We need a benchtop dip coater that takes one sample through six beakers on its own. It's for university teaching labs and small research groups. They dip slides by hand today, and no two films come out alike. I expect 40 a year, and each should cost us no more than about 2,500 euros to build. Our own small machine shop makes it. There's no money for moulds or castings at that number, and one fitter puts each machine together.

The beakers are ordinary 250 ml low form, 68 mm across and 95 high, though some makers' are 70 across. Samples are mostly 76 x 26 x 1 mm microscope slides, now and then plates up to 3 mm thick. From 200 ml of water-based solution I want at least 50 mm of the slide coated. Stroke is 150 mm, at any steady speed from 0.02 to 9 mm/s, and some groups will hang a 2 kg fixture on it. Moving to the next beaker may take 6 seconds. The liquids have to stay still meanwhile, and if the power fails the sample must stay where it is.

It gets one metre of a 750 mm deep bench, cables included, with a shelf 850 mm above the bench. The whole set should stay under 35 kg, so that two people can move it. It runs on 230 V, from the 108 W size of supply that we stock, and I don't want mains anywhere near the beakers. Students must be able to run it from its own keys, or from a PC over RS-232, and there has to be a stop button. Hands will get in the way, so nothing should press on one with more than 120 N.

# The design

**What the dip asks for**

200 ml in a beaker of 65 mm bore stands 200,000 / 3,318 = 60 mm deep. With the slide's tip 3.5 mm above the glass at the bottom of the stroke, about 57 mm gets wet. After 150 mm of lift the tip is 60 mm above the rim, so it can pass sideways over the beakers.

The 2 kg fixture is the main load: 20 N at the end of an arm. With about 1 kg of carriage, arm and clamp, the lift raises 29 N. The hard part is 0.02 mm/s without stick-slip, because every jerk leaves a line in the film.

**Still beakers, turning column**

A carousel under a fixed lift is simple, but it would swing six full beakers, and the liquids must stay still. A straight row needs a cross slide: at 98 mm pitch that is 5 x 98 = 490 mm of guided travel. So the beakers stand on an arc of 155 mm radius, and a column in the middle turns the lift from one to the next.

Steps of 37° put the centres 98 mm apart and leave 9 mm between the Ø89 holders. Six beakers round a full circle at that pitch would have a radius of only 98 mm, and the column's foot alone sweeps 111. The arc also keeps the total swing to 185°, so cables can follow without slip rings.

The electronics go in a separate unit, 135 mm wide and 310 deep. Behind the 480 mm base it would need 790 mm of bench, so it stands beside it. Mains stays in that unit, and the coater gets 24 V.

**Turning without trapping a hand**

A stepper drives a single-start worm and a 90-tooth wheel. One full step is 1.8 / 90 = 0.02°, or 0.05 mm at the beaker, and 37° is exactly 1,850 steps. At 8°/s the motor turns at 120 rpm. The worm's lead angle of 3.6° locks without a brake at a friction above 0.06.

At 37% efficiency (friction 0.1) the gearing gives 0.55 x 90 x 0.37 = 18 N m, or about 165 N at the foot plate's corner, too much for a hand. The wheel therefore drives through a slip clutch. Two wave washers press it with 240 N, and its two greased faces at 28 mm radius carry 240 x 0.028 x 2 x (0.1 to 0.2) = 1.3 to 2.7 N m. At the foot plate's corner that is 24 N at most.

The table runs on two preloaded 51108 thrust ball bearings, with a bronze bush between them for side load. The fixture's tilting moment of 3 N m is a couple of 60 N over their 50 mm ball circle; each has a static rating of some 60 kN.

**A lift that creeps and holds**

Plain bushes on round bars are cheap, but their friction invites stick-slip at this speed. Two bought crossed-roller ways carry the carriage. The fixture hangs 127 mm in front of the rollers, which makes 2.5 N m, or a couple of 28 N over the 91 mm row of rollers. The cages travel half as far as the carriage and stay wholly between the rails at both ends of the stroke.

A ball screw would run back when power fails and would need a brake. The cost aim also speaks for a 10 mm stainless screw with an ordinary 1.5 mm thread, cut in our shop and lapped with its bronze nut. Its 3° lead angle holds the load if friction exceeds about 0.05. The nut floats 0.375 mm each way, so a slight wobble in the screw does not push the carriage.

At a friction of 0.15, 29 N needs 0.03 N m. The servo can give 0.2 at 2.1 A, and gives 0.095 at the driver's limit of 1 A. Full speed is 9 / 1.5 x 60 = 360 rpm. At 0.02 mm/s the encoder still gives 53 counts a second, each 0.0004 mm.

After a stall the lift backs off by one turn, with at most 0.8 A. The motor's full 2.1 A could press on a hand with 190 N. By calculation 0.5 A frees the screw from 92 N, but a stall at full speed may jam it harder, so coming free from that is to be tested.

**Arm, rod and clamp**

The arm's length is set with a key, the rod's height by hand. At the beakers' radius the fixture bends the arm's M8 stud with 20 x 103 = 2,060 N mm, or 78 MPa at the thread's root. A jam at the lift's 92 N would make it about 360 MPa, so the post is hardened stainless steel. The 6 mm rod can be raised 180 mm for long samples, and its top is then at most 769 mm above the bench, under the shelf. The jaw slides on two pins and opens to 4 mm.

**Four leads through a turning table**

Two motor and feedback leads and two sensor leads drop through the table's 25 mm bore and are clamped in an arbor below it. From there they lie as a flat coil in a Ø104 chamber in the base and wind up by half a turn over the full swing. Stop pins just past the end stations keep the column from winding them further. The coil slides on an acetal cover.

**Made at 40 a year**

Column, stage and drive housings are 6061 aluminium, milled or turned from stock and anodised. The stage body's rail seats come from one set-up, and so do the carriage's, which saves the fitter aligning them. The lift's side cover and the keypad unit's case are 1.2 mm sheet steel, laser cut and bent, with straight bends and flanges for stiffness. The wheel is hobbed as a plain helical gear, then lapped with its worm until a band bears.

A solid base of 480 x 480 x 32 would weigh 20 kg. Pockets 27 mm deep take out about 10 kg and leave a 5 mm skin; without them the set, estimated at 25 to 28 kg, would come to 35 kg or more.

Motors, drivers, bearings, guide ways, couplings, photo sensors, supply, display and stop station are bought.

**Putting it together and getting back in**

The fitter stacks clutch, bearings and housing on the upturned table, adds the worm drive over a shim, and bolts this unit to the base. The column follows, then the stage, built on the bench with its screw and motor. Leads, carriage, roller cages and side cover come next, then the arm, the rod and the beaker holders.

A thinner shim under the worm block takes up gear wear. With a hatch behind the lift motor removed, the motor drops out while the stage stays on the column. Motors and sensors are connected by keyed plugs.

**Check against the brief**

- Six beakers up to 70 mm: met, with 72 mm recesses.
- Coated length of 50 mm: met, 57 mm, or 53 in the wider beakers of 70 mm.
- Stroke of 150 mm: met, the limit sensors allow 150 + 1 - 0.5 = 150.5 mm, and the buffers stand 2 mm past each end.
- Plates of 3 mm: met, the jaw opens to 4.
- Load of 2 kg: met by calculation for lift (0.03 of 0.095 N m), guides (28 N, where one roller takes over 200) and arm (78 MPa, where hardened 420 steel yields above 1,000); the grip of clamp and thumb screw is to be tested.
- 9 mm/s: met, at 360 of the servo's 2,390 rpm (50 W / 0.2 N m). 0.02 mm/s: to be tested for smoothness.
- Next beaker in 6 s: met, 37 / 8 = 4.6 s, which leaves 1.4 s for ramps.
- Still liquids: met, the beakers never move.
- Power failure: to be tested with 2 kg and fresh grease; by calculation the thread's friction holds the load.
- Bench: met, about 750 mm wide and 635 deep with the leads. Shelf: met, 769 mm at the rod's highest setting.
- Mass under 35 kg: met on an estimate of 25 to 28 kg.
- 230 V and 108 W: met, (1 + 1 + 0.1) A x 24 V = 50 W.
- Mains away from beakers: met, by over 150 mm. Stop button: met, it cuts both drivers. Own keys and RS-232: 15 keys and a DE-9 socket are drawn; the control program isn't shown, and must be tested with both.
- 120 N on a hand: not yet met, and to be tested. The screw gives about 92 N an ampere. The driver allows 1 A up, for 92 N, and 0.6 A down, for 55 N plus 29 N of weight. Backing off a jam it allows 0.8 A over one turn, or 1.5 mm: 0.8 x 92 = 74 N, and 74 + 29 = 103 N on the way down. Less friction means more force: at 0.1 it is 124 N an ampere. Lifting then gives 124 - 10 = 114 N, but backing off 0.8 x 124 + 29 = 128 N, so that current must drop to 0.7 A, for 116 N.
- Cost: not costed; parts and hours must be added up before release. The cut screw, the stock sections and the absence of tooling serve it.

One weak spot must go before release. The index axis has no encoder, so after a slip the column is wrong until it homes again, and the lift may break a slide or beaker beside a hand. A sensor must confirm the station before each descent, and stop the lift if the column is pushed away from it on the way. This need is missed: the model lacks the station check. Still to be worked out are six marks on the table that clear the stop pins and the home sensor, a place and a lead for a second sensor, and a contact for its signal, as the index plug's seven are all in use.

Two others stay open. The lapped wheel bears on a narrow band, whose wear must be worked out for the life the buyer wants. The guide ways have no seals, only a side cover, and need wipers unless the buyer can rule out splashes.

design.py (build123d, millimetres) builds the pieces and their assembly, and ends with product, the parts list, where each made piece names the folder of its shop programs. Its other words: bodies: what moves as one, the first standing still; joins: how the copies of a body hold; joints: a tree, each at 0 in the pose drawn; holds_by: the pair that keeps a setting, or hand, or load; stops: copies that meet at the end of a range; couples: gears, screws, belts and cables; cables: drawn only; order: each copy with the way it comes from, and how far; show: about six seconds of the product at work; comes_out: pulls right out; beside: lies by the product; carries: the load of its use; yearly: how many are made in a year; spec: the ratings, loads, sizes and flows of such a product; drives: what moves each axis; tools: tool points with their payload. Part 1 of 4:

FILE: design.py
"""Six-beaker dip coater: a worm-driven index table, a lead-screw lift on crossed rollers, and its keypad unit."""

from collections import defaultdict, namedtuple
from functools import cache
from math import acos, asin, atan, copysign, cos, degrees, pi, radians, sin, tan

from build123d import *


# ---------------------------------------------------------------- standards
PITCH = {3: 0.5, 4: 0.7, 5: 0.8, 6: 1.0, 8: 1.25}  # ISO 261 coarse
TAP_DRILL = {3: 2.5, 4: 3.3, 5: 4.2, 6: 5.0, 8: 6.8}
CLEARANCE = {3: 3.4, 4: 4.5, 5: 5.5, 6: 6.6}  # ISO 273 medium
CAP_HEAD = {3: 5.5, 4: 7, 5: 8.5, 6: 10}  # ISO 4762
HEX_KEY = {3: 2.5, 4: 3, 5: 4, 6: 5}
COUNTERBORE = {3: 6.5, 4: 8, 5: 10, 6: 11}
SINK = {3: 3.3, 4: 4.5, 5: 5.5, 6: 6.5}  # depth that hides a cap head
SUNK_HEAD = 2.24  # ISO 10642 head, in diameters
PILOT_PITCHES = 2  # a blind tap drill runs so far past its thread
LEAD_IN = 0.5
SLIP = 0.06  # across a block that slides in between two walls
DOWEL_PRESS, DOWEL_PLAY, BEARING_PRESS, BEARING_PLAY = 0.02, 0.02, 0.008, 0.01  # on diameter; bearing seats N7 and H7
NEMA_SIDE, NEMA_HOLES, NEMA_FLANGE, NEMA_CORNER = 56.4, 47.14, 5, 4  # NEMA 23
NEMA_PILOT, NEMA_PILOT_H, NEMA_SEAT = 38.1, 1.6, 38.2
SHAFT_D, SHAFT_L, SHAFT_FLAT = 6.35, 21, 0.5
Bearing = namedtuple("Bearing", "bore outside width ring")
B608, B688, B686 = Bearing(8, 22, 7, 12.5), Bearing(8, 16, 5, 10.6), Bearing(6, 13, 5, 8.2)
B688_FLANGE_D, B688_FLANGE_T = 18, 1.1  # F688
THRUST_BORE, THRUST_D, THRUST_H, THRUST_BALL, THRUST_BALLS = 40, 60, 13, 7.14, 19  # 51108
HUB_D, HUB_L, JAW_GAP, JAW_ANGLE = 25, 11, 12, 50  # jaw coupling 25 x 34
COUPLING_L = 2 * HUB_L + JAW_GAP
SENSOR_H, SENSOR_SLOT, SENSOR_EARS, SENSOR_EAR_T, SENSOR_BACK = 12.5, 5, 14, 2, 3.5
GX_D, GX_HOLE, GX_FRONT, GX_BACK, GX_PLUG_L, GX_PITCH = 16, 16.2, 11.5, 12, 40, 30  # GX16
CLINCH_HOLE = 4.2  # M3 clinch nut and standoff
SHOULDER_D, SHOULDER_L, SHOULDER_THREAD_L, SHOULDER_HEAD_D, SHOULDER_HEAD_H = 4, 6, 7, 7, 3  # shoulder screw, M3
Plug = namedtuple("Plug", "width thick length")  # on a lead; half of its length stands in the socket
SENSOR_PLUG, STEPPER_PLUG, SERVO_PLUG, ENCODER_PLUG = Plug(7.5, 3, 8), Plug(12.3, 5.7, 8), Plug(7.9, 8.5, 13), Plug(11.8, 4.5, 7)  # JST ZH, XH, VH and PH
PLUG_GRIP = 0.04  # a socket's friction lock, across the plug's thickness
WAVE_BORE, WAVE_D, WAVE_T, WAVE_H = 52.3, 61.6, 0.7, 2.8  # wave washer for a 62 bearing: 5.5 high when free, 120 N at this height
CLIP_W, CLIP_T, CLIP_BEND, CLIP_GAP, CLIP_HOLE, CLIP_LEG = 10, 1.2, 1, 0.2, 4.4, 8  # nylon P-clip; the leg reaches from the bundle to the screw
CLIP_WASHER_D, CLIP_WASHER_T = 9, 0.8  # ISO 7089 M4

# ---------------------------------------------------------------- base
BASE_SIDE, BASE_T, BASE_CORNER, BASE_EDGE = 480, 32, 12, 2
BASE_SKIN = 5  # over the pockets
FOOT_D, FOOT_H, FOOT_SEAT, FOOT_AT = 40, 10, 3.5, 217
BASE_TOP = FOOT_H + BASE_T
HANDLE_D, HANDLE_SPAN, HANDLE_H, HANDLE_BEND, HANDLE_X, HANDLE_Y = 18, 120, 52, 15, 226, -21
AXIS_Y = -10  # index axis, from the base's middle
REACH, STATIONS, STATION_STEP = 155, 6, 37
SWING = STATION_STEP * (STATIONS - 1)
STATION_ANGLES = [270 - SWING / 2 + k * STATION_STEP for k in range(STATIONS)]
STATION_POINTS = [(REACH * cos(radians(a)), AXIS_Y + REACH * sin(radians(a))) for a in STATION_ANGLES]
HOLDER_D, HOLDER_H, HOLDER_EDGE, RECESS_D, RECESS_H = 89, 50, 3, 72, 8  # takes any 250 ml beaker up to the 70 of ISO 3819
BEAKER_D, BEAKER_H, BEAKER_WALL, SOLUTION_H = 68, 95, 1.5, 62  # low form, 250 ml
POCKET_IN, POCKET_OUT, POCKET_R, RIB_Y, RIB_T = 70, 212, 30, 36, 12
FRONT_POCKET_Y = -90
BASE_POCKETS = [  # x0, y0, x1, y1
    *[(x0, y0, x1, y1) for x0, x1 in ((-POCKET_OUT, -POCKET_IN), (POCKET_IN, POCKET_OUT))
      for y0, y1 in ((-POCKET_OUT, RIB_Y - RIB_T / 2), (RIB_Y + RIB_T / 2, POCKET_OUT))],
    (RIB_T - POCKET_IN, -POCKET_OUT, POCKET_IN - RIB_T, FRONT_POCKET_Y)]
WELL_D, CHANNEL_W, BAY_W, BAY_Y, BAY_R = 66, 28, 96, 170, 10  # cable ways
CHAMBER_D = 104  # under the well, the column's leads wind up like a clock spring
COIL_RADII = (24.5, 28, 33.5, 37.5, 39.5, 41, 42, 43, 44, 45, 46, 47, 48, 48.5, 49)  # unwound, at even steps from the arbor to the neck
NECK_H, NECK_R, NECK_END = 12, 15, 61  # the coil leaves the chamber by a low neck with round shoulders
NECK_ANGLE = degrees(acos((CHANNEL_W / 2 + NECK_R) / (CHAMBER_D / 2 + NECK_R)))  # where a shoulder meets the chamber's wall
GROMMET_HOLE, GROMMET_PANEL, GROMMET_SEAT_D, GROMMET_Y = 20, 1.5, 27, (75, 138)  # a lead's plug passes
SADDLE_SIDE, SADDLE_H, BASE_TIE_Y, BASE_BUNDLE = 19, 4.5, 168, 14  # cable ties
LEAD_D, MOTOR_LEAD_D = 2.5, 4  # of sensors and motors
BAND_W, BAND_H = 2 * LEAD_D, 10  # the column's four leads, laced into a band on edge with the two thin ones in its middle
BAND_UP = (BAND_H - MOTOR_LEAD_D) / 2
LEAD_CLIP_D, SENSOR_CLIP_D, NECK_CLIP_AT, PLATE_CLIP_AT = 7, 4, (-8.5, 55), (-36, 40)  # each clip is 1 under its bundle, and squeezes it
SIDE_HOLE_Y, SIDE_HOLE_Z = -155, 17
SHEET_T, SHEET_PLAY = 1.2, 0.6  # the play covers two bends and the powder
SHEET_BREAK = 0.2  # covers and panels have their cut edges brushed to this
CABLE_COVER_W, CABLE_COVER_Y, CABLE_COVER_T, CABLE_COVER_HOLE = 128, (-68, 238), 3, 4  # the coil slides on it; its holes let the acetal expand
CABLE_COVER_SCREWS = [(x, y) for x in (-58, 58) for y in (-44, 92, 228)]
SOCKET_PLATE_W, SOCKET_PLATE_H, SOCKET_PLATE_T, SOCKET_Z, SOCKET_SCREW_X, BASE_EARTH_X = 120, 30, 2, 14, 54, -22

# ---------------------------------------------------------------- index drive, inside
HOUSING_HALF, HOUSING_FACE, HOUSING_H, HOUSING_CORNER = 65, -38, 48, 8
GEAR_POCKET_D, GEAR_POCKET_Z, BOND_LINE = 96, 15, 0.1
THRUST_SEAT_D = THRUST_D + 2 * BOND_LINE  # the guide bush alone centres the table; retaining compound fills the gap
FLOOR_Z = (3, 11)  # the floor between the two thrust bearings
BUSH_D, BUSH_BORE, BUSH_L, BUSH_PRESS = 44, 40.1, 7.6, 0.05  # pressed in, the bore closes to 40.06
HOUSING_SCREWS = [(x, y) for x in (-24, 54) for y in (-56, 56)]
HOUSING_DOWELS = [(38, y) for y in (-56, 56)]
MODULE, WHEEL_TEETH, WHEEL_T, PRESSURE_ANGLE, BACKLASH = 1, 90, 10, 20, 0.08
WORM_PD, WORM_L, WORM_SHANK, WORM_FILLET, WORM_JOURNAL = 16, 24, 11, 1, 8.009  # m5 in the 608 bearings
WORM_LEAD = pi * MODULE
LEAD_ANGLE = degrees(atan(MODULE / WORM_PD))
WORM_X = -(MODULE * WHEEL_TEETH + WORM_PD) / 2
WHEEL_Z = FLOOR_Z[1] + THRUST_H
WORM_Z = WHEEL_Z + WHEEL_T / 2
# Slip clutch: two nested wave washers press the wheel onto the upper thrust washer with 240 N. Its two greased faces, both at a radius of 28, carry
# 1.4 to 2.7 N m (friction 0.1 to 0.2), and the column needs 0.4. What it traps gets under 50 N, and a hand can push the column back
WHEEL_BORE, WHEEL_PLAY, CLUTCH_SPRINGS, CLUTCH_SHIM_D, CLUTCH_SHIM_T = 52, 0.05, 2, 65, 0.5
CLUTCH_H = WAVE_H + (CLUTCH_SPRINGS - 1) * WAVE_T
TABLE_D, TABLE_T, TABLE_GAP, TABLE_HUB_D, TABLE_BORE, TABLE_SPIGOT_D, TABLE_SPIGOT_H = 100, 19, 2, 74, 25, 36, 3
TABLE_Z = HOUSING_H + TABLE_GAP + TABLE_T
TABLE_HUB_Z = WHEEL_Z + WHEEL_T + CLUTCH_H + CLUTCH_SHIM_T - TABLE_Z
RING_NUT_D, RING_NUT_H, RING_NUT_PITCH, RING_NUT_PCD, SPINDLE_THREAD_L = 56, 7, 1.5, 49, 10
RING_NUT_Z = FLOOR_Z[0] - THRUST_H - RING_NUT_H
SPINDLE_END = RING_NUT_Z - 1 - TABLE_Z
LINER_BORE, LINER_L, LINER_PRESS, LINER_FLANGE_T = 22, 6, 0.05, 1.5  # the cable bush, in the spindle's mouth
ARBOR_R, ARBOR_CORNER, ARBOR_H, ARBOR_TURN, ARBOR_PCD = 22, 20, 11, 120, 31.5  # the coil's inner end is clamped in it, and winds onto it
LOBE_X, LOBE_Y, LOBE_R, LOBE_ROOT_R = 4, -29, 16, 5.5  # its lobe lifts the second turn over the first
WAY_R, WAY_TURN, WAY_RUN, WAY_SQUEEZE = 12, 135, 15, 0.5  # the band's way through it; the bush's flange squeezes the band there
WAY_Y, WAY_DEEP = -ARBOR_R - BAND_W / 2, BAND_H - WAY_SQUEEZE
TABLE_PCD, TABLE_SCREW_ANGLES = 86, (-118, -15, 15, 118)  # before the gussets and between them, where a key reaches
TABLE_DOWEL = (-42, 0)
HOME_ANGLE, HOME_R, STOP_R, DOG_TIP, DOG_L = 90, 61.5, 55, 59, 20
FAR_STOP_PAST, HOME_STOP_PAST = 8, 6  # against the home stop the dog still darkens the sensor
DOG_D, STOP_PIN_D = 4, 5
FAR_FREE, HOME_FREE = [past - degrees(asin((DOG_D + STOP_PIN_D) / 2 / STOP_R)) for past in (FAR_STOP_PAST, HOME_STOP_PAST)]  # from an end station to its stop pin
COLUMN_TURN = STATION_ANGLES[0] - 180
DOG_ANGLE = HOME_ANGLE - SWING - COLUMN_TURN
DOG_Z = HOUSING_H + SENSOR_H / 2 - TABLE_Z
GUARD_X, GUARD_Y, GUARD_H, GUARD_WALL, GUARD_GAP = (-21, HOUSING_HALF), (-HOUSING_HALF, 70), 18, 4, 1  # over dog, stop pins and home sensor
GUARD_POCKET_R, GUARD_NOTCH_X, GUARD_NOTCH_W, GUARD_NOTCH_H = (7.5, 40), 14, 8, 10.5  # the sensor's lead leaves by the notch
GUARD_SCREWS = [(HOUSING_HALF - HOUSING_CORNER, y * (HOUSING_HALF - HOUSING_CORNER)) for y in (-1, 1)]
MESH_SHIM_T = 0.5  # under the worm block; picked from 0.3 to 0.6 to set the backlash, and changed for a thinner one to take up wear
BLOCK_W, BLOCK_L, BLOCK_H = 2 * (HOUSING_FACE - MESH_SHIM_T - WORM_X), 132, 2 * (HOUSING_H - WORM_Z)  # worm block
BLOCK_SCREWS = [(y, z) for y in (-47, 47) for z in (-14.8, 14.8)]
BLOCK_END_SCREWS = [(x, z) for x in (-10, 10) for z in (-12, 12)]
MESH_WINDOW_L, MESH_WINDOW_H, MESH_WINDOW_R = 60, 14, 3.5
SPIGOT_D, SPIGOT_BORE, SPIGOT_H, WORM_CAP_T = 21.95, 18, 3, 5
SHIM_D, SHIM_T = 14, 0.5  # behind the bearing at the cap; picked from 0.3 to 0.7, so that the worm has no end float
WORM_SHOULDER = BLOCK_L / 2 - SPIGOT_H - B608.width
BRACKET_SIDE, BRACKET_FLOOR, BRACKET_L, KEY_HOLE = 56, 6, 54, 8
WORM_END = BLOCK_L / 2 + BRACKET_L - SHAFT_L - JAW_GAP
STEPPER_L, STEPPER_CAP = 41, 14

# ---------------------------------------------------------------- column; the arm points along -x
PLATE_FRONT, PLATE_BACK, PLATE_W, PLATE_T, PLATE_CORNER, PLATE_BORE = -95, 69, 124, 10, 6, 36.05
GUSSET_X, GUSSET_T, GUSSET_H, GUSSET_FOOT, GUSSET_TOP, GUSSET_KNEE = -11, 8, 397, 80, 40, 172
GUSSET_TOP_R, GUSSET_KNEE_R = 4, 30
GUSSET_FOOT_SCREWS = (11, 40, 69)
WEB_W, WEB_T, WEB_X = 57, 14, -4
GUSSET_Y = (WEB_W + GUSSET_T) / 2
WEB_SCREW_Z = [49 + 50 * k for k in range(7)]
HATCH_H, HATCH_GAP, HATCH_GROOVE_W, HATCH_GROOVE_DEEP = 102, 0.5, 33, 6  # below the web; with it off, the lift motor drops out
HATCH_W, WEB_Z = WEB_W - SLIP, HATCH_H + HATCH_GAP
WEB_REBATE_Z, WEB_REBATE_DEEP = 124, 7  # room for the motor's flange

# ---------------------------------------------------------------- lift stage; x and y from the lead screw
STROKE, SCREW_X = 150, -26
LIMIT_PAST, TOP_MADE, OVERRUN = 1, 0.5, 2  # the lower sensor trips past the stroke, the upper one a stopping way before its end; the buffers stand past both ends
LIFT_RANGE = (-STROKE - OVERRUN, OVERRUN)
STAGE_L, STAGE_W = 275, 88
STAGE_Z = GUSSET_H - STAGE_L  # over the foot plate
STAGE_BACK = GUSSET_X - SCREW_X
STAGE_FACE, STAGE_RIB, STAGE_FLOOR, STAGE_CHANNEL = 3.5, -5, 11, 28
STAGE_NOTCH_H, NOTCH_R = 35, 5
STAGE_SCREW_Z = (44, 148, 252)
RAIL_X, RAIL_Y, RAIL_H, RAIL_W, RAIL_GAP, RAIL_PITCH, RAIL_END = -1.5, 28, 8, 10, 0.3, 33, 10
FIXED_HOLES, MOVING_HOLES, FIXED_HOLE_Y, MOVING_HOLE_Y = 8, 6, 22, 33.5
FIXED_L, CARRIAGE_L = [2 * RAIL_END + RAIL_PITCH * (n - 1) for n in (FIXED_HOLES, MOVING_HOLES)]
ROLLER_D, ROLLER_PITCH, ROLLERS, CAGE_L, CAGE_END = 4, 7, 14, 100, 2
END_SCREW_L, END_HEAD_D, END_HEAD_H = 5, 9, 1.5  # their heads close the moving rails' grooves, and push back a cage that has crept
MOTOR_PLATE_SIDE, MOTOR_PLATE_T, MOTOR_PLATE_BORE, MOTOR_SEAT_H = 56, 12, 28, 2
MOTOR_PLATE_SCREWS, MOTOR_PLATE_DOWELS = [[(9, -y), (9, y)] for y in (22.5, 17)]
SERVO_D, SERVO_L, ENCODER_D, ENCODER_L = 54, 62, 48, 18
SERVO_BOX_Y, SERVO_SOCKET_Z = 32, (-58, -75)  # its terminal box
LIFT_COUPLING_Z = SHAFT_L - MOTOR_PLATE_T - HUB_L
SCREW_Z = LIFT_COUPLING_Z + HUB_L + JAW_GAP
SCREW_D, SCREW_LEAD, SCREW_COLLAR, TOP_JOURNAL = 10, 1.5, 5, 6.006  # a plain collar bears on the lower bearings; k5 in the 686
SUPPORT_W, SUPPORT_Z, SUPPORT_H, SUPPORT_RECESS_D, SUPPORT_SCREW_Y = STAGE_CHANNEL - SLIP, 39, 16, 19, 10.5  # bearing block; the channel centres it
SUPPORT_SEAT_D = B688.outside - BEARING_PRESS
SUPPORT_SCREWS = [(y, z) for y in (-SUPPORT_SCREW_Y, SUPPORT_SCREW_Y) for z in (4, 12)]
SPACER_D, SPACER_H, LOCK_NUT_H, LOCK_PITCH = 10.5, 2, 4, 1
STACK_SHIM_T = 0.5  # between the inner rings; picked from 0.3 to 0.8, so that the lock nut takes up the bearings' play and no more
TOP_BLOCK_H, TOP_BLOCK_FRONT, TOP_SEAT_H, TOP_BLOCK_BORE = 12, -9, 6, 10
TOP_SEAT_D = B686.outside + BEARING_PLAY  # the outer ring floats
TOP_BLOCK_Z = STAGE_L - TOP_BLOCK_H
TOP_BLOCK_SCREWS = [(y, TOP_BLOCK_H / 2) for y in (-SUPPORT_SCREW_Y, SUPPORT_SCREW_Y)]
TOP_BUFFER_D, TOP_BUFFER_H, LOW_BUFFER_D, LOW_BUFFER_H, LOW_BUFFER_AT = 6, 4, 8, 7, (-11.5, 20.5)
NUT_D, NUT_L, NUT_FLANGE_D, NUT_FLATS, NUT_SCREW_Y = 13.5, 20, 27, 19, 10
NUT_FLANGE_T, NUT_HOLE = SHOULDER_L - 0.1, 4.8  # the bracket's weight lies on the flange; two shoulder screws key the nut and let it float sideways
NUT_BRACKET_T, NUT_BRACKET_W, NUT_BRACKET_H, NUT_BRACKET_BORE = 20, 27, 26, 14.25
NUT_BRACKET_Z = TOP_BLOCK_Z - TOP_BUFFER_H - OVERRUN - NUT_BRACKET_H
NUT_BRACKET_SCREWS = [(y, z) for y in (-NUT_SCREW_Y, NUT_SCREW_Y) for z in (12.5, 21.5)]
CARRIAGE_Z = STROKE + OVERRUN + LOW_BUFFER_H
CAGE_Z = CARRIAGE_Z + CARRIAGE_L / 2 - STROKE / 4  # at mid-stroke a cage lies in the middle of its moving rail
CARRIAGE_FRONT, CARRIAGE_BACK, CARRIAGE_RELIEF, CARRIAGE_PLAY = -16, 3, 1, 0.1
CARRIAGE_GROOVE_W = STAGE_CHANNEL + 2  # takes the nut bracket, and passes the top block with 1 a side
CARRIAGE_NOTCH_W, CARRIAGE_NOTCH_H = 31, 52
PRELOAD_SCREWS, PRELOAD_PITCH = 10, 18.5
FLAG_W, FLAG_Z, FLAG_HEEL, FLAG_TIP, FLAG_RISE, FLAG_SCREW_X, FLAG_SCREW_PITCH = 14, 59, -14, 8, 6, -10.5, 7
LIMIT_X = STAGE_BACK - SENSOR_BACK
LIMIT_Z = (CARRIAGE_Z + FLAG_Z - FLAG_W / 2 - STROKE - LIMIT_PAST, CARRIAGE_Z + FLAG_Z + FLAG_W / 2 - TOP_MADE)
LEAD_WAY, LEAD_WAY_W, LEAD_WAY_DEEP = [(12, 206), (6.5, 166, 20), (6.5, 32)], 3, 3  # x, z and bend: the upper sensor's lead lies in a groove
LEAD_COVER_X, LEAD_COVER_Z = (4, STAGE_BACK), (72, 190)  # a strip shuts it in, clear of the flag
LEAD_COVER_SCREWS = [(LIMIT_X, z) for z in (85, 160)]
COVER_Z, COVER_L, COVER_FRONT, COVER_GAP, COVER_LIP, COVER_RETURN = -106, 378, -16.5, 13, 13, 21
COVER_BACK = STAGE_BACK + SHEET_PLAY + SHEET_T
COVER_SCREW_X, COVER_SCREW_Z = 8.5, (14, 266)

# ---------------------------------------------------------------- arm and clamp
ARM_Z = 133.5  # over the carriage's lower end
MOUNT_T, MOUNT_W, MOUNT_H, MOUNT_CORNER = 10, 52, 30, 3
MOUNT_SCREWS = [(y, z) for y in (-20, 20) for z in (-9, 9)]
STUD_D, STUD_L, STUD_IN, STUD_RUN_OUT, POST_D, POST_L, POST_PLAY = 8, 36, 9, 3, 12, 53, 0.04
SLEEVE_D, SLEEVE_L, SLEEVE_FLOOR, SLEEVE_SCREW_Z = 20, 44, 6, (21, 35)
CROSS_SIDE, CROSS_H = 20, 33
THUMB_D, THUMB_H, THUMB_L = 12, 9, 12
ROD_D, ROD_PLAY, ROD_L, ROD_UP = 6, 0.06, 260, 51.5
COLLAR_D, COLLAR_H, COLLAR_DEEP, COLLAR_STUD_D, COLLAR_STUD_L, COLLAR_SCREW_Z = 12, 17, 12, 5, 6.8, 12
COLLAR_NECK_D, COLLAR_NECK_L = 3.9, 1.5  # undercut of the thread
ROD_RANGE = (CROSS_H / 2 - ROD_UP, ROD_L - ROD_UP - COLLAR_DEEP - CROSS_H / 2)
CLAMP_T, CLAMP_W, CLAMP_H, CLAMP_PLAY, CLAMP_CORNER, CLAMP_LIP = 15, 37, 17, 0.3, 1, 1
CLAMP_BOSS, CLAMP_BOSS_H = 9, 7  # it takes the collar's stud, and the substrate is pushed up to it
CLAMP_SCREW_Y, CLAMP_PIN_Y, CLAMP_SCREW_Z = 8.5, 13.5, -4  # screws, springs and pins lie above the substrate, so that it may be of any width
CLAMP_PIN_D, CLAMP_PIN_L, JAW_PLAY = 3, 16, 0.07  # the jaw slides on two pins, which keep it from tipping
JAW_PAD_Z, JAW_NOTCH_R = -9, 2  # above its pad the jaw is relieved, and spares the substrate's edge
SPRING_WIRE, SPRING_D, SPRING_FREE, SPRING_SEAT_D, SPRING_SEAT_H = 0.4, 4.4, 10, 5, 4.5  # they open the jaw as its screws are slackened
SLIDE_L, SLIDE_W, SLIDE_T = 76, 26, 1  # ISO 8037
JAW_T = (CLAMP_T - SLIDE_T) / 2

# ---------------------------------------------------------------- keypad unit; y from its front edge, z from the bench
CASE_AT, CASE_TURN = (419.5, -201), -4
CASE_W, CASE_D, CASE_TOP, CASE_FOOT_H, CASE_KNEE, CASE_LEAN = 135, 310, 234, 8, 79, 10
CASE_SEAM_Z = 205  # the cover is welded from two pieces on its left side
PANEL_Y, REAR_Y, TOP_FLANGE = 4, 307, 22
TRAY_W = CASE_W - 2 * SHEET_T  # the cover's sides spring onto the flanges that they are screwed to
CHASSIS_W, CHASSIS_TOP = TRAY_W - 2 * SHEET_PLAY, CASE_TOP - SHEET_T - SHEET_PLAY
CHASSIS_FLOOR = CASE_FOOT_H + SHEET_T
SIDE_FLANGE_H, SIDE_FLANGE_Y, PANEL_FOOT_W, PANEL_FOOT_L = 17, (8, 301), 124, 20
CASE_SCREWS = [(y, CASE_FOOT_H + 10) for y in (23, 290)]
WALL_FLANGE, WALL_FLANGE_Z = 12, (27, 221)  # they stiffen the rear wall, and the tie strip passes over them
LIP_W, LIP_H, LIP_RELIEF, LIP_SCREWS = 80, 17, 1.5, [(-30, 223), (30, 223)]  # the cover's lip holds the rear wall's top
VENT_AT, VENT_D, VENT_STEP = (165, 122), 3, 6.8
VENT_ARM = [(2, 0), (6, -4), (6, 4), *[(4 + i + j, i - j) for i in range(4) for j in range(4)]]  # one of four, in steps along and across it
VENTS = [VENT_AT, *[(VENT_AT[0] + y * VENT_STEP, VENT_AT[1] + z * VENT_STEP) for a, b in VENT_ARM for y, z in ((a, b), (-b, a), (-a, -b), (b, -a))]]
CASE_HOLES = [(*p, VENT_D) for p in VENTS] + [(*p, CLEARANCE[3]) for p in CASE_SCREWS]
CASE_FOOT_D, CASE_FOOT_SEAT, CASE_FOOT_X, CASE_FOOT_Y = 15, 4, 56, (16, 265)
KEY_PITCH, KEY_COLUMNS, KEY_ROWS, KEY_D, KEY_HOLE_D, KEYS_UP = 18.5, 5, 3, 11.5, 12.5, 44.5  # up the leaning face
KEYS = [((i - (KEY_COLUMNS - 1) / 2) * KEY_PITCH, ((KEY_ROWS - 1) / 2 - j) * KEY_PITCH) for j in range(KEY_ROWS) for i in range(KEY_COLUMNS)]
KEY_PEG_HOLE, KEY_PEG_Y = 2, 4.5
DISPLAY_UP, WINDOW_W, WINDOW_H = 118, 72, 24
DISPLAY_HOLES = [(x, y) for x in (-46.5, 46.5) for y in (-27.5, 27.5)]  # 2004A module
BOARD_T, BOARD_HOLE, BOARD_CORNER, PANEL_POST_H, BOARD_POST_H = 1.6, 3.2, 2, 8, 50
KEYPAD_W, KEYPAD_H = 108, 72
KEYPAD_HOLES = [(x, y) for x in (-49, 49) for y in (-31, 31)]
BOARD_W, BOARD_L, BOARD_HOLE_Y = 122, 90, 40
BOARD_Y = CASE_FOOT_Y[1] - BOARD_HOLE_Y
BOARD_HOLES = [(x, y) for y in (-BOARD_HOLE_Y, BOARD_HOLE_Y) for x in (-CASE_FOOT_X, CASE_FOOT_X)]
BOARD_PLUGS = {"supply": (-42, -37), "lift": (-19, -26), "index": (-12, -37), "keypad": (8, -37), "display": (35.5, -37),
               "serial": (-42, 37), "limits": (-24, 37), "home": (-8, 37)}
KEYPAD_PLUG = (0, 30.5)
SUPPLY_W, SUPPLY_L, SUPPLY_H, SUPPLY_Y = 97, 129, 30, 222
SUPPLY_HOLES = [(x, y) for x in (-38.5, 38.5) for y in (-52.5, 52.5)]
SUPPLY_SCREW_IN, SPRING_WASHER_T = 2, 0.8  # its maker allows no screw to enter deeper
DRIVE_W, DRIVE_L, DRIVE_BODY_L, DRIVE_H, DRIVE_EAR, DRIVE_HOLE_Y, DRIVE_X, DRIVE_Y = 34, 118, 100, 75, 4, 55, 28, 90
INLET_AT, INLET_W, INLET_H, INLET_SCREW_X = (36, 150), 27.5, 47.5, 20  # IEC 60320 C14 with switch and fuse
INLET_PLAY, BOOT_WALL, BOOT_GRIP, BOOT_NECK, BOOT_Z = 0.4, 2, 1.6, 11, (-6, -36, -60, -66)  # the rubber boot is stretched 6 % over the inlet's body, and covers its tabs
MAINS_D, MAINS_TIE_AT = 3, (35, 63)  # double-insulated cores, tied together just above their terminals
STOP_SOCKET_AT = (-44, 190)
SERIAL_AT, SERIAL_W, SERIAL_H, SERIAL_SCREW_X = (-28, 145), 19.5, 11, 12.5  # DE-9
CASE_SOCKET_AT = (-14, 100)
EARTH_X, EARTH_Z, COVER_STUD_AT = 46, (100, 78), (270, 185)  # the incoming earth has the first stud to itself
TERMINAL_T, TERMINAL_L, WASHER_T, WELD_FLANGE_T = 0.8, 12, 0.5, 1  # DIN 46234 ring terminal, its washer, ISO 13918 stud
TIE_W, TIE_END, TIE_STUD_IN = 30, 7, 14
PANEL_TOP_Y = PANEL_Y + (CHASSIS_TOP - CASE_KNEE) * tan(radians(CASE_LEAN))
TIE_STUD_Y = (PANEL_TOP_Y + TIE_STUD_IN, REAR_Y - TIE_STUD_IN)

# ---------------------------------------------------------------- stop station; its lead reaches to the front of the beakers
STOP_AT, STOP_SIDE, STOP_BOX_H, STOP_CORNER, STOP_HEAD_D, STOP_RISE = (308, 85), 68, 53, 8, 40, 39
GLAND_Z, GLAND_FLATS, GLAND_L = 13.5, 24, 24

# ---------------------------------------------------------------- hole tables
# way: the side that a hole is entered from; points lie on that face; a hole that isn't blind goes through depth.
Holes = namedtuple("Holes", "kind size way points depth blind sink", defaults=(False, 0))
WAYS = {"+X": (1, 0, 0), "-X": (-1, 0, 0), "+Y": (0, 1, 0), "-Y": (0, -1, 0), "+Z": (0, 0, 1), "-Z": (0, 0, -1)}


def on(way, level, points):
    """A face's side and its points; each point gives the two coordinates that lie in the face."""
    k = "XYZ".index(way[1])
    return way, [(*p[:k], level, *p[k:]) for p in points]


def polar(radius, angles):
    return [(radius * cos(radians(a)), radius * sin(radians(a))) for a in angles]


def both(a, others):
    return [(s * a, b) for s in (-1, 1) for b in others]


def row(count, pitch, middle=0):
    return [middle + (k - (count - 1) / 2) * pitch for k in range(count)]


NEMA_POINTS = both(NEMA_HOLES / 2, row(2, NEMA_HOLES))
TABLE_SCREWS = polar(TABLE_PCD / 2, TABLE_SCREW_ANGLES)
ARBOR_SCREWS = both(ARBOR_PCD / 2, [0])
FIXED_Z = STAGE_L - FIXED_L / 2
RAIL_SEAT, CARRIAGE_SEAT = RAIL_X + RAIL_H / 2, RAIL_X - RAIL_H / 2
CARRIAGE_FLOOR = -NUT_BRACKET_T / 2
BASE_HOLES = {
    "feet": Holes("tap", 6, *on("-Z", 0, both(FOOT_AT, (-FOOT_AT, FOOT_AT))), 15, True),
    "handles": Holes("clear", 6, *on("-Z", 0, both(HANDLE_X, row(2, HANDLE_SPAN, HANDLE_Y))), BASE_T, sink=20),
    "housing": Holes("clear", 6, *on("-Z", 0, [(x, y + AXIS_Y) for x, y in HOUSING_SCREWS]), BASE_T, sink=20),
    "holders": Holes("clear", 6, *on("-Z", BASE_T - BASE_SKIN, STATION_POINTS), BASE_SKIN),
    "cover": Holes("tap", 3, *on("-Z", 0, CABLE_COVER_SCREWS), 8, True),
    "clip": Holes("tap", 4, *on("-Z", NECK_H, [(NECK_CLIP_AT[0] + LEAD_CLIP_D / 2 + CLIP_LEG, NECK_CLIP_AT[1])]), 9, True),
    "dowels": Holes("ream", 5 - DOWEL_PRESS, *on("+Z", BASE_T, [(x, y + AXIS_Y) for x, y in HOUSING_DOWELS]), 8, True),
    "grommets": Holes("drill", GROMMET_HOLE, *on("+Z", BASE_T, [(0, y) for y in GROMMET_Y]), GROMMET_PANEL),
    "grommet seats": Holes("drill", GROMMET_SEAT_D, *on("-Z", BASE_T - BASE_SKIN, [(0, y) for y in GROMMET_Y]), BASE_SKIN - GROMMET_PANEL, True),
    "sockets": Holes("tap", 3, *on("+Y", BASE_SIDE / 2, both(SOCKET_SCREW_X, [SOCKET_Z])), 8, True),
    "earth": Holes("tap", 4, *on("+Y", BAY_Y, [(BASE_EARTH_X, SOCKET_Z)]), 9, True),
    "side": Holes("tap", 5, *on("+X", BASE_SIDE / 2, [(SIDE_HOLE_Y, SIDE_HOLE_Z)]), 10, True)}
HOLDER_HOLES = {"base": Holes("tap", 6, *on("-Z", 0, [(0, 0)]), 18, True)}
HOUSING_HOLES = {
    "base": Holes("tap", 6, *on("-Z", 0, HOUSING_SCREWS), 15, True),
    "dowels": Holes("ream", 5 + DOWEL_PLAY, *on("-Z", 0, HOUSING_DOWELS), 9, True),
    "stops": Holes("ream", STOP_PIN_D - DOWEL_PRESS, *on("+Z", HOUSING_H, polar(STOP_R, (HOME_ANGLE + HOME_STOP_PAST, HOME_ANGLE - SWING - FAR_STOP_PAST))), 10, True),
    "sensor": Holes("tap", 3, *on("+Z", HOUSING_H, both(SENSOR_EARS / 2, [HOME_R])), 8, True),
    "guard": Holes("tap", 4, *on("+Z", HOUSING_H, GUARD_SCREWS), 9, True),
    "block": Holes("tap", 4, *on("-X", HOUSING_FACE, [(y, z + WORM_Z) for y, z in BLOCK_SCREWS]), 11.5, True)}
TABLE_HOLES = {
    "plate": Holes("tap", 6, *on("+Z", 0, TABLE_SCREWS), 14.5, True),
    "dowel": Holes("ream", 4 - DOWEL_PRESS, *on("+Z", 0, [TABLE_DOWEL]), 8, True),
    "arbor": Holes("tap", 3, *on("-Z", SPINDLE_END, polar(ARBOR_PCD / 2, (ARBOR_TURN, ARBOR_TURN + 180))), 8.5, True),
    "dog": Holes("ream", DOG_D - DOWEL_PRESS, (*polar(1, [DOG_ANGLE])[0], 0), [(*polar(TABLE_D / 2, [DOG_ANGLE])[0], DOG_Z)], TABLE_D / 2 + DOG_L - DOG_TIP, True)}
RING_NUT_HOLES = {
    "spanner": Holes("drill", 3, *on("-Z", 0, polar(RING_NUT_PCD / 2, (45, 135, 225, 315))), 4, True),
    "lock": Holes("tap", 4, *on("+Y", RING_NUT_D / 2, [(0, RING_NUT_H / 2)]), (RING_NUT_D - THRUST_BORE) / 2 + 1)}
LINER_HOLES = {"table": Holes("clear", 3, *on("-Z", 0, ARBOR_SCREWS), LINER_FLANGE_T)}
ARBOR_HOLES = {"table": Holes("clear", 3, *on("-Z", -ARBOR_H, ARBOR_SCREWS), ARBOR_H, sink=SINK[3])}
GUARD_HOLES = {"housing": Holes("clear", 4, *on("+Z", GUARD_H, GUARD_SCREWS), GUARD_H, sink=SINK[4])}
BLOCK_HOLES = {
    "housing": Holes("clear", 4, *on("-X", -BLOCK_W / 2, BLOCK_SCREWS), BLOCK_W),
    "cap": Holes("tap", 3, *on("-Y", -BLOCK_L / 2, BLOCK_END_SCREWS), 8, True),
    "bracket": Holes("tap", 3, *on("+Y", BLOCK_L / 2, BLOCK_END_SCREWS), 8, True)}
WORM_CAP_HOLES = {"block": Holes("clear", 3, *on("+Z", WORM_CAP_T, BLOCK_END_SCREWS), WORM_CAP_T)}
HUB_Z = BRACKET_L - SHAFT_L - JAW_GAP - HUB_L / 2  # the worm's hub, in the bracket
BRACKET_HOLES = {
    "block": Holes("clear", 3, *on("+Z", BRACKET_FLOOR, BLOCK_END_SCREWS), BRACKET_FLOOR),
    "motor": Holes("tap", 4, *on("+Z", BRACKET_L, NEMA_POINTS), 13, True),
    "side key": Holes("drill", KEY_HOLE, *on("-X", -BRACKET_SIDE / 2, [(0, HUB_Z)]), BRACKET_SIDE / 2 - SPIGOT_BORE / 2),
    "top key": Holes("drill", KEY_HOLE, *on("-Y", -BRACKET_SIDE / 2, [(0, HUB_Z)]), BRACKET_SIDE / 2 - SPIGOT_BORE / 2)}
PLATE_HOLES = {
    "table": Holes("clear", 6, *on("+Z", PLATE_T, TABLE_SCREWS), PLATE_T, sink=SINK[6]),
    "dowel": Holes("ream", 4 + DOWEL_PLAY, *on("-Z", 0, [TABLE_DOWEL]), PLATE_T),
    "clips": Holes("tap", 4, *on("+Z", PLATE_T, [(PLATE_CLIP_AT[0] - d / 2 - CLIP_LEG, side * PLATE_CLIP_AT[1]) for side, d in ((-1, SENSOR_CLIP_D), (1, LEAD_CLIP_D))]), PLATE_T),
    "gussets": Holes("clear", 4, *on("-Z", 0, [(GUSSET_X + x, y) for y, x in both(GUSSET_Y, GUSSET_FOOT_SCREWS)]), PLATE_T, sink=SINK[4])}
GUSSET_HOLES = {side: {
    "web": Holes("sunk", 4, *on(way, side * GUSSET_T / 2, [(WEB_X + WEB_T / 2 - GUSSET_X, z) for z in WEB_SCREW_Z]), GUSSET_T),
    "foot": Holes("tap", 4, *on("-Z", 0, [(x, 0) for x in GUSSET_FOOT_SCREWS]), 12, True),
    "stage": Holes("tap", 4, *on("-X", 0, [(0, STAGE_Z + z) for z in STAGE_SCREW_Z]), 11, True)} for side, way in ((-1, "-Y"), (1, "+Y"))}
WEB_HOLES, HATCH_HOLES = [
    {way: Holes("tap", 4, *on(way, side * width / 2, [(WEB_T / 2, z) for z in levels]), depth, True) for side, way in ((-1, "-Y"), (1, "+Y"))}
    for width, levels, depth in ((WEB_W, WEB_SCREW_Z[2:], 11), (HATCH_W, WEB_SCREW_Z[:2], 9.5))]
STAGE_HOLES = {
    "gussets": Holes("clear", 4, *on("-X", STAGE_FACE, both(GUSSET_Y, STAGE_SCREW_Z)), STAGE_BACK - STAGE_FACE, sink=SINK[4]),
    "rails": Holes("tap", 3, *on("-X", RAIL_SEAT, both(FIXED_HOLE_Y, row(FIXED_HOLES, RAIL_PITCH, FIXED_Z))), STAGE_BACK - RAIL_SEAT),
    "blocks": Holes("clear", 3, *on("+X", STAGE_BACK, [(y, z + SUPPORT_Z) for y, z in SUPPORT_SCREWS] + [(y, z + TOP_BLOCK_Z) for y, z in TOP_BLOCK_SCREWS]), STAGE_BACK - STAGE_FLOOR),
    "motor plate": Holes("tap", 4, *on("-Z", 0, MOTOR_PLATE_SCREWS), 11, True),
    "dowels": Holes("ream", 3 + DOWEL_PLAY, *on("-Z", 0, MOTOR_PLATE_DOWELS), 7, True),
    "limits": Holes("tap", 3, *on("-Y", -STAGE_W / 2, [(LIMIT_X, z) for at in LIMIT_Z for z in row(2, SENSOR_EARS, at)]), 7, True),
    "lead cover": Holes("tap", 3, *on("-Y", -STAGE_W / 2, LEAD_COVER_SCREWS), 7, True),
    "cover": Holes("tap", 3, *on("-Y", -STAGE_W / 2, [(COVER_SCREW_X, z) for z in COVER_SCREW_Z]), 8, True)}
MOTOR_PLATE_HOLES = {
    "stage": Holes("clear", 4, *on("-Z", -MOTOR_PLATE_T, MOTOR_PLATE_SCREWS), MOTOR_PLATE_T, sink=SINK[4]),
    "motor": Holes("tap", 4, *on("-Z", -MOTOR_PLATE_T, NEMA_POINTS), MOTOR_PLATE_T),
    "dowels": Holes("ream", 3 - DOWEL_PRESS, *on("+Z", 0, MOTOR_PLATE_DOWELS), 6, True)}
SUPPORT_HOLES = {"stage": Holes("tap", 3, *on("+X", STAGE_FLOOR, SUPPORT_SCREWS), 7, True)}
TOP_BLOCK_HOLES = {"stage": Holes("tap", 3, *on("+X", STAGE_FLOOR, TOP_BLOCK_SCREWS), 7, True)}
NUT_POINTS = [(0, y) for y in (-NUT_SCREW_Y, NUT_SCREW_Y)]
NUT_HOLES = {"bracket": Holes("drill", NUT_HOLE, *on("-Z", -NUT_FLANGE_T, NUT_POINTS), NUT_FLANGE_T)}
NUT_BRACKET_HOLES = {
    "nut": Holes("tap", 3, *on("-Z", 0, NUT_POINTS), SHOULDER_THREAD_L + 2, True),
    "carriage": Holes("tap", 3, *on("-X", CARRIAGE_FLOOR, NUT_BRACKET_SCREWS), 7, True)}
CARRIAGE_HOLES = {
    "rails": Holes("clear", 4, *on("-X", CARRIAGE_FRONT, both(MOVING_HOLE_Y, row(MOVING_HOLES, RAIL_PITCH, CARRIAGE_L / 2))), CARRIAGE_SEAT - CARRIAGE_FRONT, sink=SINK[4]),
    "bracket": Holes("clear", 3, *on("-X", CARRIAGE_FRONT, [(y, z + NUT_BRACKET_Z - CARRIAGE_Z) for y, z in NUT_BRACKET_SCREWS]), CARRIAGE_FLOOR - CARRIAGE_FRONT, sink=SINK[3]),
    "arm": Holes("tap", 4, *on("-X", CARRIAGE_FRONT, [(y, z + ARM_Z) for y, z in MOUNT_SCREWS]), CARRIAGE_SEAT - CARRIAGE_RELIEF - CARRIAGE_FRONT),
    "preload": Holes("tap", 4, *on("-Y", -STAGE_W / 2, [(RAIL_X, z) for z in row(PRELOAD_SCREWS, PRELOAD_PITCH, CARRIAGE_L / 2)]), STAGE_W / 2 - RAIL_Y - RAIL_W),
    "flag": Holes("tap", 3, *on("-Y", -STAGE_W / 2, [(FLAG_SCREW_X, z) for z in row(2, FLAG_SCREW_PITCH, FLAG_Z)]), 7, True)}
MOUNT_HOLES = {
    "carriage": Holes("clear", 4, *on("-X", -MOUNT_T, MOUNT_SCREWS), MOUNT_T, sink=SINK[4]),
    "post": Holes("tap", STUD_D, *on("-X", -MOUNT_T, [(0, 0)]), MOUNT_T)}
SLEEVE_HOLES = {"post": Holes("tap", 4, *on("+Y", SLEEVE_D / 2, [(0, z) for z in SLEEVE_SCREW_Z]), SLEEVE_D / 2 - POST_D / 4)}
CROSS_HOLES = {
    "rod": Holes("ream", ROD_D, *on("+Z", CROSS_H / 2, [(0, 0)]), CROSS_H),
    "holder": Holes("tap", 5, *on("+X", CROSS_SIDE / 2, [(0, 0)]), CROSS_SIDE / 2 - ROD_D / 4),
    "thumb": Holes("tap", 4, *on("-Y", -CROSS_SIDE / 2, [(0, 0)]), CROSS_SIDE / 2 - ROD_D / 4)}
COLLAR_HOLES = {"rod": Holes("tap", 3, *on("+X", COLLAR_D / 2, [(0, COLLAR_SCREW_Z)]), COLLAR_D / 2 - 1)}
CLAMP_POINTS, PIN_POINTS = both(CLAMP_SCREW_Y, [CLAMP_SCREW_Z]), both(CLAMP_PIN_Y, [CLAMP_SCREW_Z])
PIN_SCREWS, GIB_SCREWS = [  # in the body they lock the pins; in the jaw they are set lightly, and take up its play
    {way: Holes("tap", 3, *on(way, y, [(x, CLAMP_SCREW_Z)]), CLAMP_W / 2 - CLAMP_PIN_Y, True) for way, y in zip(("-Y", "+Y"), (-CLAMP_W / 2, CLAMP_W / 2))}
    for x in ((CLAMP_T - JAW_T) / 2, (JAW_T - CLAMP_T) / 2)]
CLAMP_HOLES = {
    "collar": Holes("tap", COLLAR_STUD_D, *on("+Z", 0, [(0, 0)]), 8.5, True),
    "jaw": Holes("tap", 3, *on("-X", SLIDE_T / 2, CLAMP_POINTS), JAW_T),
    "pins": Holes("ream", CLAMP_PIN_D + DOWEL_PLAY, *on("-X", SLIDE_T / 2, PIN_POINTS), JAW_T), **PIN_SCREWS}
JAW_HOLES = {
    "body": Holes("clear", 3, *on("-X", -CLAMP_T / 2, CLAMP_POINTS), JAW_T),
    "springs": Holes("drill", SPRING_SEAT_D, *on("+X", -SLIDE_T / 2, CLAMP_POINTS), SPRING_SEAT_H, True),
    "pins": Holes("ream", CLAMP_PIN_D + JAW_PLAY, *on("+X", -SLIDE_T / 2 - CLAMP_PLAY, PIN_POINTS), JAW_T - CLAMP_PLAY), **GIB_SCREWS}
FLOOR_HOLES = [  # the chassis floor: x, y, diameter
    *[(x, y, CLEARANCE[3]) for x, y in both(CASE_FOOT_X, CASE_FOOT_Y[:1])],
    *[(x, y + BOARD_Y, CLEARANCE[3]) for x, y in BOARD_HOLES],
    *[(x, y + SUPPLY_Y, CLEARANCE[3]) for x, y in SUPPLY_HOLES],
    *[(x, y, CLINCH_HOLE) for x, y in both(DRIVE_X, row(2, 2 * DRIVE_HOLE_Y, DRIVE_Y))]]

REAR_HOLES = [  # the rear wall: x, z, diameter
    (*STOP_SOCKET_AT, GX_HOLE), *[(EARTH_X, z, 4) for z in EARTH_Z], *[(*p, CLINCH_HOLE) for p in LIP_SCREWS],
    *[(x, CASE_SOCKET_AT[1], GX_HOLE) for x in row(3, GX_PITCH, CASE_SOCKET_AT[0])],
    *[(x, INLET_AT[1], CLEARANCE[3]) for x in row(2, 2 * INLET_SCREW_X, INLET_AT[0])],
    *[(x, SERIAL_AT[1], 3.2) for x in row(2, 2 * SERIAL_SCREW_X, SERIAL_AT[0])]]
REAR_WINDOWS = [(*INLET_AT, INLET_W, INLET_H), (*SERIAL_AT, SERIAL_W, SERIAL_H)]
PANEL_POSTS = [(x, y + KEYS_UP) for x, y in KEYPAD_HOLES] + [(x, y + DISPLAY_UP) for x, y in DISPLAY_HOLES]
LOW = (Align.CENTER, Align.CENTER, Align.MIN)
HIGH = (Align.CENTER, Align.CENTER, Align.MAX)


# ---------------------------------------------------------------- features
def mouths(holes):
    return [Plane(p, z_dir=WAYS.get(holes.way, holes.way)).location for p in holes.points]


def drill(table):
    """Cuts a table's holes into the part being built."""
    for holes in table.values():
        d, deep = holes.size, holes.depth
        steps = {"tap": [(d, deep)], "ream": [(d, deep)], "drill": [(d, deep)]}.get(holes.kind) or [(CLEARANCE[d], deep)]
        if holes.kind == "tap" and holes.blind:
            steps.append((TAP_DRILL[d], deep + PILOT_PITCHES * PITCH[d]))
        if holes.sink:
            steps.append((COUNTERBORE[d], holes.sink))
        with Locations(*mouths(holes)):
            for across, depth in steps:
                Cylinder(across / 2, depth, align=HIGH, mode=Mode.SUBTRACT)
            if holes.kind == "sunk":
                Cone(d / 2, SUNK_HEAD * d / 2, (SUNK_HEAD - 1) * d / 2, align=HIGH, mode=Mode.SUBTRACT)


def seat(way, at, d, depth, lead_in=LEAD_IN):
    """A bore with a lead-in at its mouth."""
    with Locations(Plane(at, z_dir=WAYS[way])):
        Cylinder(d / 2, depth, align=HIGH, mode=Mode.SUBTRACT)
        Cone(d / 2, d / 2 + lead_in, lead_in, align=HIGH, mode=Mode.SUBTRACT)


def block(x, y, z, mode=Mode.ADD):
    """A box between two limits on each axis."""
    with Locations((sum(x) / 2, sum(y) / 2, sum(z) / 2)):
        Box(abs(x[1] - x[0]), abs(y[1] - y[0]), abs(z[1] - z[0]), mode=mode)


def span(size):
    return -size / 2, size / 2


def outline(points, plane=Plane.XZ):
    """A sketch of a polygon; a third number rounds that corner."""
    with BuildSketch(plane) as sketch:
        Polygon(*[p[:2] for p in points], align=None)
        for p in points:
            if len(p) > 2:
                fillet(sketch.vertices().sort_by_distance(p[:2])[0], p[2])
    return sketch.sketch


def slot(path, width, plane):
    """A sketch of a slot with one bend; the path's middle point has the bend's radius."""
    with BuildLine() as line:
        FilletPolyline(*[p[:2] for p in path], radius=path[1][2])
    with BuildSketch(plane) as sketch:
        SlotArc(line.wire(), width)
    return sketch.sketch


def channel(width, floor, mouth, length):
    """A groove along z with a lead-in on both edges; floor and mouth are levels in x."""
    half = [(mouth, width / 2 + LEAD_IN), (mouth + copysign(LEAD_IN, floor - mouth), width / 2), (floor, width / 2)]
    extrude(outline(half + [(x, -y) for x, y in reversed(half)], Plane.XY), length, dir=(0, 0, 1), mode=Mode.SUBTRACT)


def strip(points, t, plane):
    """The section of bent sheet: points follow the left face, and bends have an inside radius of t."""
    ways = [(Vector(b) - Vector(a)).normalized() for a, b in zip(points, points[1:])]
    left, right = [], []
    for p, a, b in zip(points, ways[:1] + ways, ways + ways[-1:]):
        turn, mitre = a.cross(b).Z, (a + b).cross(Vector(0, 0, 1)) * (t / (1 + a.dot(b)))
        radii = [(), ()] if abs(turn) < 1e-6 else [(t,), (2 * t,)][::1 if turn > 0 else -1]
        left.append((*p, *radii[0]))
        right.append((p[0] + mitre.X, p[1] + mitre.Y, *radii[1]))
    return outline(right + left[::-1], plane)


def break_cut_edges(sheet, seam_z=None, square_holes=0):
    """Chamfers the cut edges of the sheet piece being built, on both faces. A weld seam at seam_z stays square, and so do holes up to the size square_holes."""
    normals = defaultdict(list)
    for face in sheet.faces():
        for edge in face.edges():
            normals[edge].append(face.normal_at(edge @ 0.5))
    square = [edge for edge, sides in normals.items() if sides[0].get_angle(sides[-1]) > 45]
    along = [edge for edge in square if abs(edge.length - SHEET_T) > 0.01 and not (edge.is_closed and round(2 * edge.radius, 2) <= square_holes)]
    chamfer([edge for edge in along if round(edge.center().Z, 2) != seam_z], SHEET_BREAK)


def shank(steps, end, c=LEAD_IN):
    """Radius and height along a turned outside; steps: (diameter, z where it begins). Outer corners get a chamfer c."""
    points = []
    for k, (d, z) in enumerate(steps):
        top = steps[k + 1][1] if k + 1 < len(steps) else end
        before, after = steps[k - 1][0] if k else 0, steps[k + 1][0] if k + 1 < len(steps) else 0
        points += [(d / 2 - c, z), (d / 2, z + c)] if d - before > 3 * c else [(d / 2, z)]
        points += [(d / 2, top - c), (d / 2 - c, top)] if d - after > 3 * c else [(d / 2, top)]
    return points


def solid(points):
    return outline([(0, points[0][1]), *points, (0, points[-1][1])])


def flat(d, z):
    """The flat for a hub's set screw, on the +x side."""
    block((d / 2 - SHAFT_FLAT, d), span(d), z, Mode.SUBTRACT)


# ---------------------------------------------------------------- base
def make_base_plate():
    deep = BASE_T - BASE_SKIN
    with BuildPart() as plate:
        with BuildSketch():
            RectangleRounded(BASE_SIDE, BASE_SIDE, BASE_CORNER)
        extrude(amount=BASE_T)
        fillet(plate.edges().group_by(Axis.Z)[-1], BASE_EDGE)
        with BuildSketch():  # lightening pockets, coil chamber, cable channel and socket bay
            for x0, y0, x1, y1 in BASE_POCKETS:
                with Locations(((x0 + x1) / 2, (y0 + y1) / 2)):
                    RectangleRounded(x1 - x0, y1 - y0, POCKET_R)
            with Locations((0, AXIS_Y)):
                Circle(CHAMBER_D / 2)
            with Locations((0, NECK_END)):
                RectangleRounded(CHANNEL_W, BAY_Y, BAY_R, align=(Align.CENTER, Align.MIN))
            with Locations((0, BAY_Y)):
                RectangleRounded(BAY_W, BASE_SIDE / 2, BAY_R, align=(Align.CENTER, Align.MIN))
        extrude(amount=deep, mode=Mode.SUBTRACT)
        with BuildSketch() as neck:
            with Locations((0, AXIS_Y)):
                Circle(CHAMBER_D / 2)
                Rectangle(CHANNEL_W, BAY_Y, align=(Align.CENTER, Align.MIN))
            fillet(neck.vertices().group_by(Axis.Y)[-2], NECK_R)
        extrude(amount=NECK_H, mode=Mode.SUBTRACT)
        with Locations((0, AXIS_Y, BASE_T)):
            Hole(WELL_D / 2)
        drill(BASE_HOLES)
    return plate.part


HOLDER_PROFILE = [(HOLDER_D / 2 - LEAD_IN, 0), (HOLDER_D / 2, LEAD_IN), (HOLDER_D / 2, HOLDER_H, HOLDER_EDGE), (RECESS_D / 2, HOLDER_H)]


def make_beaker_holder():
    with BuildPart() as holder:
        revolve(solid(HOLDER_PROFILE), Axis.Z)
        seat("+Z", (0, 0, HOLDER_H), RECESS_D, RECESS_H)
        drill(HOLDER_HOLES)
    return holder.part


def make_cable_cover():
    with BuildPart() as cover:
        with BuildSketch():
            with Locations((0, sum(CABLE_COVER_Y) / 2)):
                RectangleRounded(CABLE_COVER_W, CABLE_COVER_Y[1] - CABLE_COVER_Y[0], BOARD_CORNER)
            with Locations(*CABLE_COVER_SCREWS):
                Circle(CABLE_COVER_HOLE / 2, mode=Mode.SUBTRACT)
        extrude(amount=CABLE_COVER_T)
    return cover.part


SOCKET_PLATE_HOLES = [(x, GX_HOLE) for x in row(3, GX_PITCH)] + [(x, CLEARANCE[3]) for x in row(2, 2 * SOCKET_SCREW_X)]


def make_socket_plate():
    with BuildPart() as plate:
        with BuildSketch():
            RectangleRounded(SOCKET_PLATE_W, SOCKET_PLATE_H, BOARD_CORNER)
            for x, d in SOCKET_PLATE_HOLES:
                with Locations((x, 0)):
                    Circle(d / 2, mode=Mode.SUBTRACT)
        extrude(amount=SOCKET_PLATE_T)
    return plate.part


# ---------------------------------------------------------------- index drive
HOUSING_OUTLINE = [(HOUSING_FACE, -HOUSING_HALF), (HOUSING_HALF, -HOUSING_HALF, HOUSING_CORNER), (HOUSING_HALF, HOUSING_HALF, HOUSING_CORNER), (HOUSING_FACE, HOUSING_HALF)]


def make_index_housing():
    with BuildPart() as housing:
        extrude(outline(HOUSING_OUTLINE, Plane.XY), HOUSING_H)
        with Locations((0, 0, HOUSING_H)):
            Hole(GEAR_POCKET_D / 2, HOUSING_H - GEAR_POCKET_Z)
        seat("+Z", (0, 0, GEAR_POCKET_Z), THRUST_SEAT_D, GEAR_POCKET_Z - FLOOR_Z[1])
        seat("+Z", (0, 0, FLOOR_Z[1]), BUSH_D, FLOOR_Z[1])
        seat("-Z", (0, 0, 0), THRUST_SEAT_D, FLOOR_Z[0])
        drill(HOUSING_HOLES)
    return housing.part


BUSH_PROFILE = shank([(BUSH_D + BUSH_PRESS, 0)], BUSH_L)


def make_guide_bush():
    with BuildPart() as bush:
        revolve(solid(BUSH_PROFILE), Axis.Z)
        seat("+Z", (0, 0, BUSH_L), BUSH_BORE, BUSH_L)
    return bush.part


TABLE_PROFILE = shank([(THRUST_BORE, SPINDLE_END), (WHEEL_BORE - WHEEL_PLAY, WHEEL_Z - TABLE_Z), (TABLE_HUB_D, TABLE_HUB_Z), (TABLE_D, -TABLE_T), (TABLE_SPIGOT_D, 0)],
                      TABLE_SPIGOT_H, 1)


def make_index_table():
    with BuildPart() as table:
        revolve(solid(TABLE_PROFILE), Axis.Z)
        seat("+Z", (0, 0, TABLE_SPIGOT_H), TABLE_BORE, TABLE_SPIGOT_H - SPINDLE_END)
        seat("-Z", (0, 0, SPINDLE_END), TABLE_BORE, LEAD_IN)
        drill(TABLE_HOLES)
    return table.part


RING_NUT_PROFILE = shank([(RING_NUT_D, 0)], RING_NUT_H)


def make_ring_nut():  # sets the preload of the thrust bearings
    with BuildPart() as nut:
        revolve(solid(RING_NUT_PROFILE), Axis.Z)
        Hole(THRUST_BORE / 2)
        drill(RING_NUT_HOLES)
    return nut.part


LINER_PROFILE = shank([(2 * ARBOR_R, 0), (TABLE_BORE + LINER_PRESS, LINER_FLANGE_T)], LINER_FLANGE_T + LINER_L, 0.3)


def make_cable_bush():
    with BuildPart() as bush:
        revolve(solid(LINER_PROFILE), Axis.Z)
        seat("-Z", (0, 0, 0), LINER_BORE, LINER_FLANGE_T + LINER_L)
        drill(LINER_HOLES)
    return bush.part


ARBOR_OUTLINE = [(-ARBOR_R, -ARBOR_R, ARBOR_CORNER), (LOBE_X, -ARBOR_R, LOBE_ROOT_R), (LOBE_X, LOBE_Y, 1), (ARBOR_R, LOBE_Y, LOBE_R),
                 (ARBOR_R, ARBOR_R, ARBOR_CORNER), (-ARBOR_R, ARBOR_R, ARBOR_CORNER)]
WAY_KNEE = WAY_R * tan(radians(WAY_TURN / 2))
WAY_PATH = [*[(WAY_KNEE + x, WAY_Y + y) for x, y in polar(WAY_KNEE + WAY_RUN, [WAY_TURN])], (WAY_KNEE, WAY_Y, WAY_R), (-LOBE_X, WAY_Y)]


def make_cable_arbor():
    way = slot(WAY_PATH, BAND_W, Plane.XY)
    with BuildPart() as arbor:
        extrude(outline(ARBOR_OUTLINE, Plane.XY), -ARBOR_H)
        extrude(way, WAY_DEEP, dir=(0, 0, -1), mode=Mode.SUBTRACT)
        drill(ARBOR_HOLES)
    return arbor.part


GUARD_OUTLINE = [(x, GUARD_Y[k], r) for x, k, r in ((GUARD_X[0], 0, GUARD_WALL), (GUARD_X[1], 0, HOUSING_CORNER), (GUARD_X[1], 1, HOUSING_CORNER), (GUARD_X[0], 1, GUARD_WALL))]
GUARD_POCKET = [(x - copysign(GUARD_WALL, x), y - copysign(GUARD_WALL, y), GUARD_POCKET_R[x > 0]) for x, y, _ in GUARD_OUTLINE]
GUARD_BORE = TABLE_D + 2 * GUARD_GAP
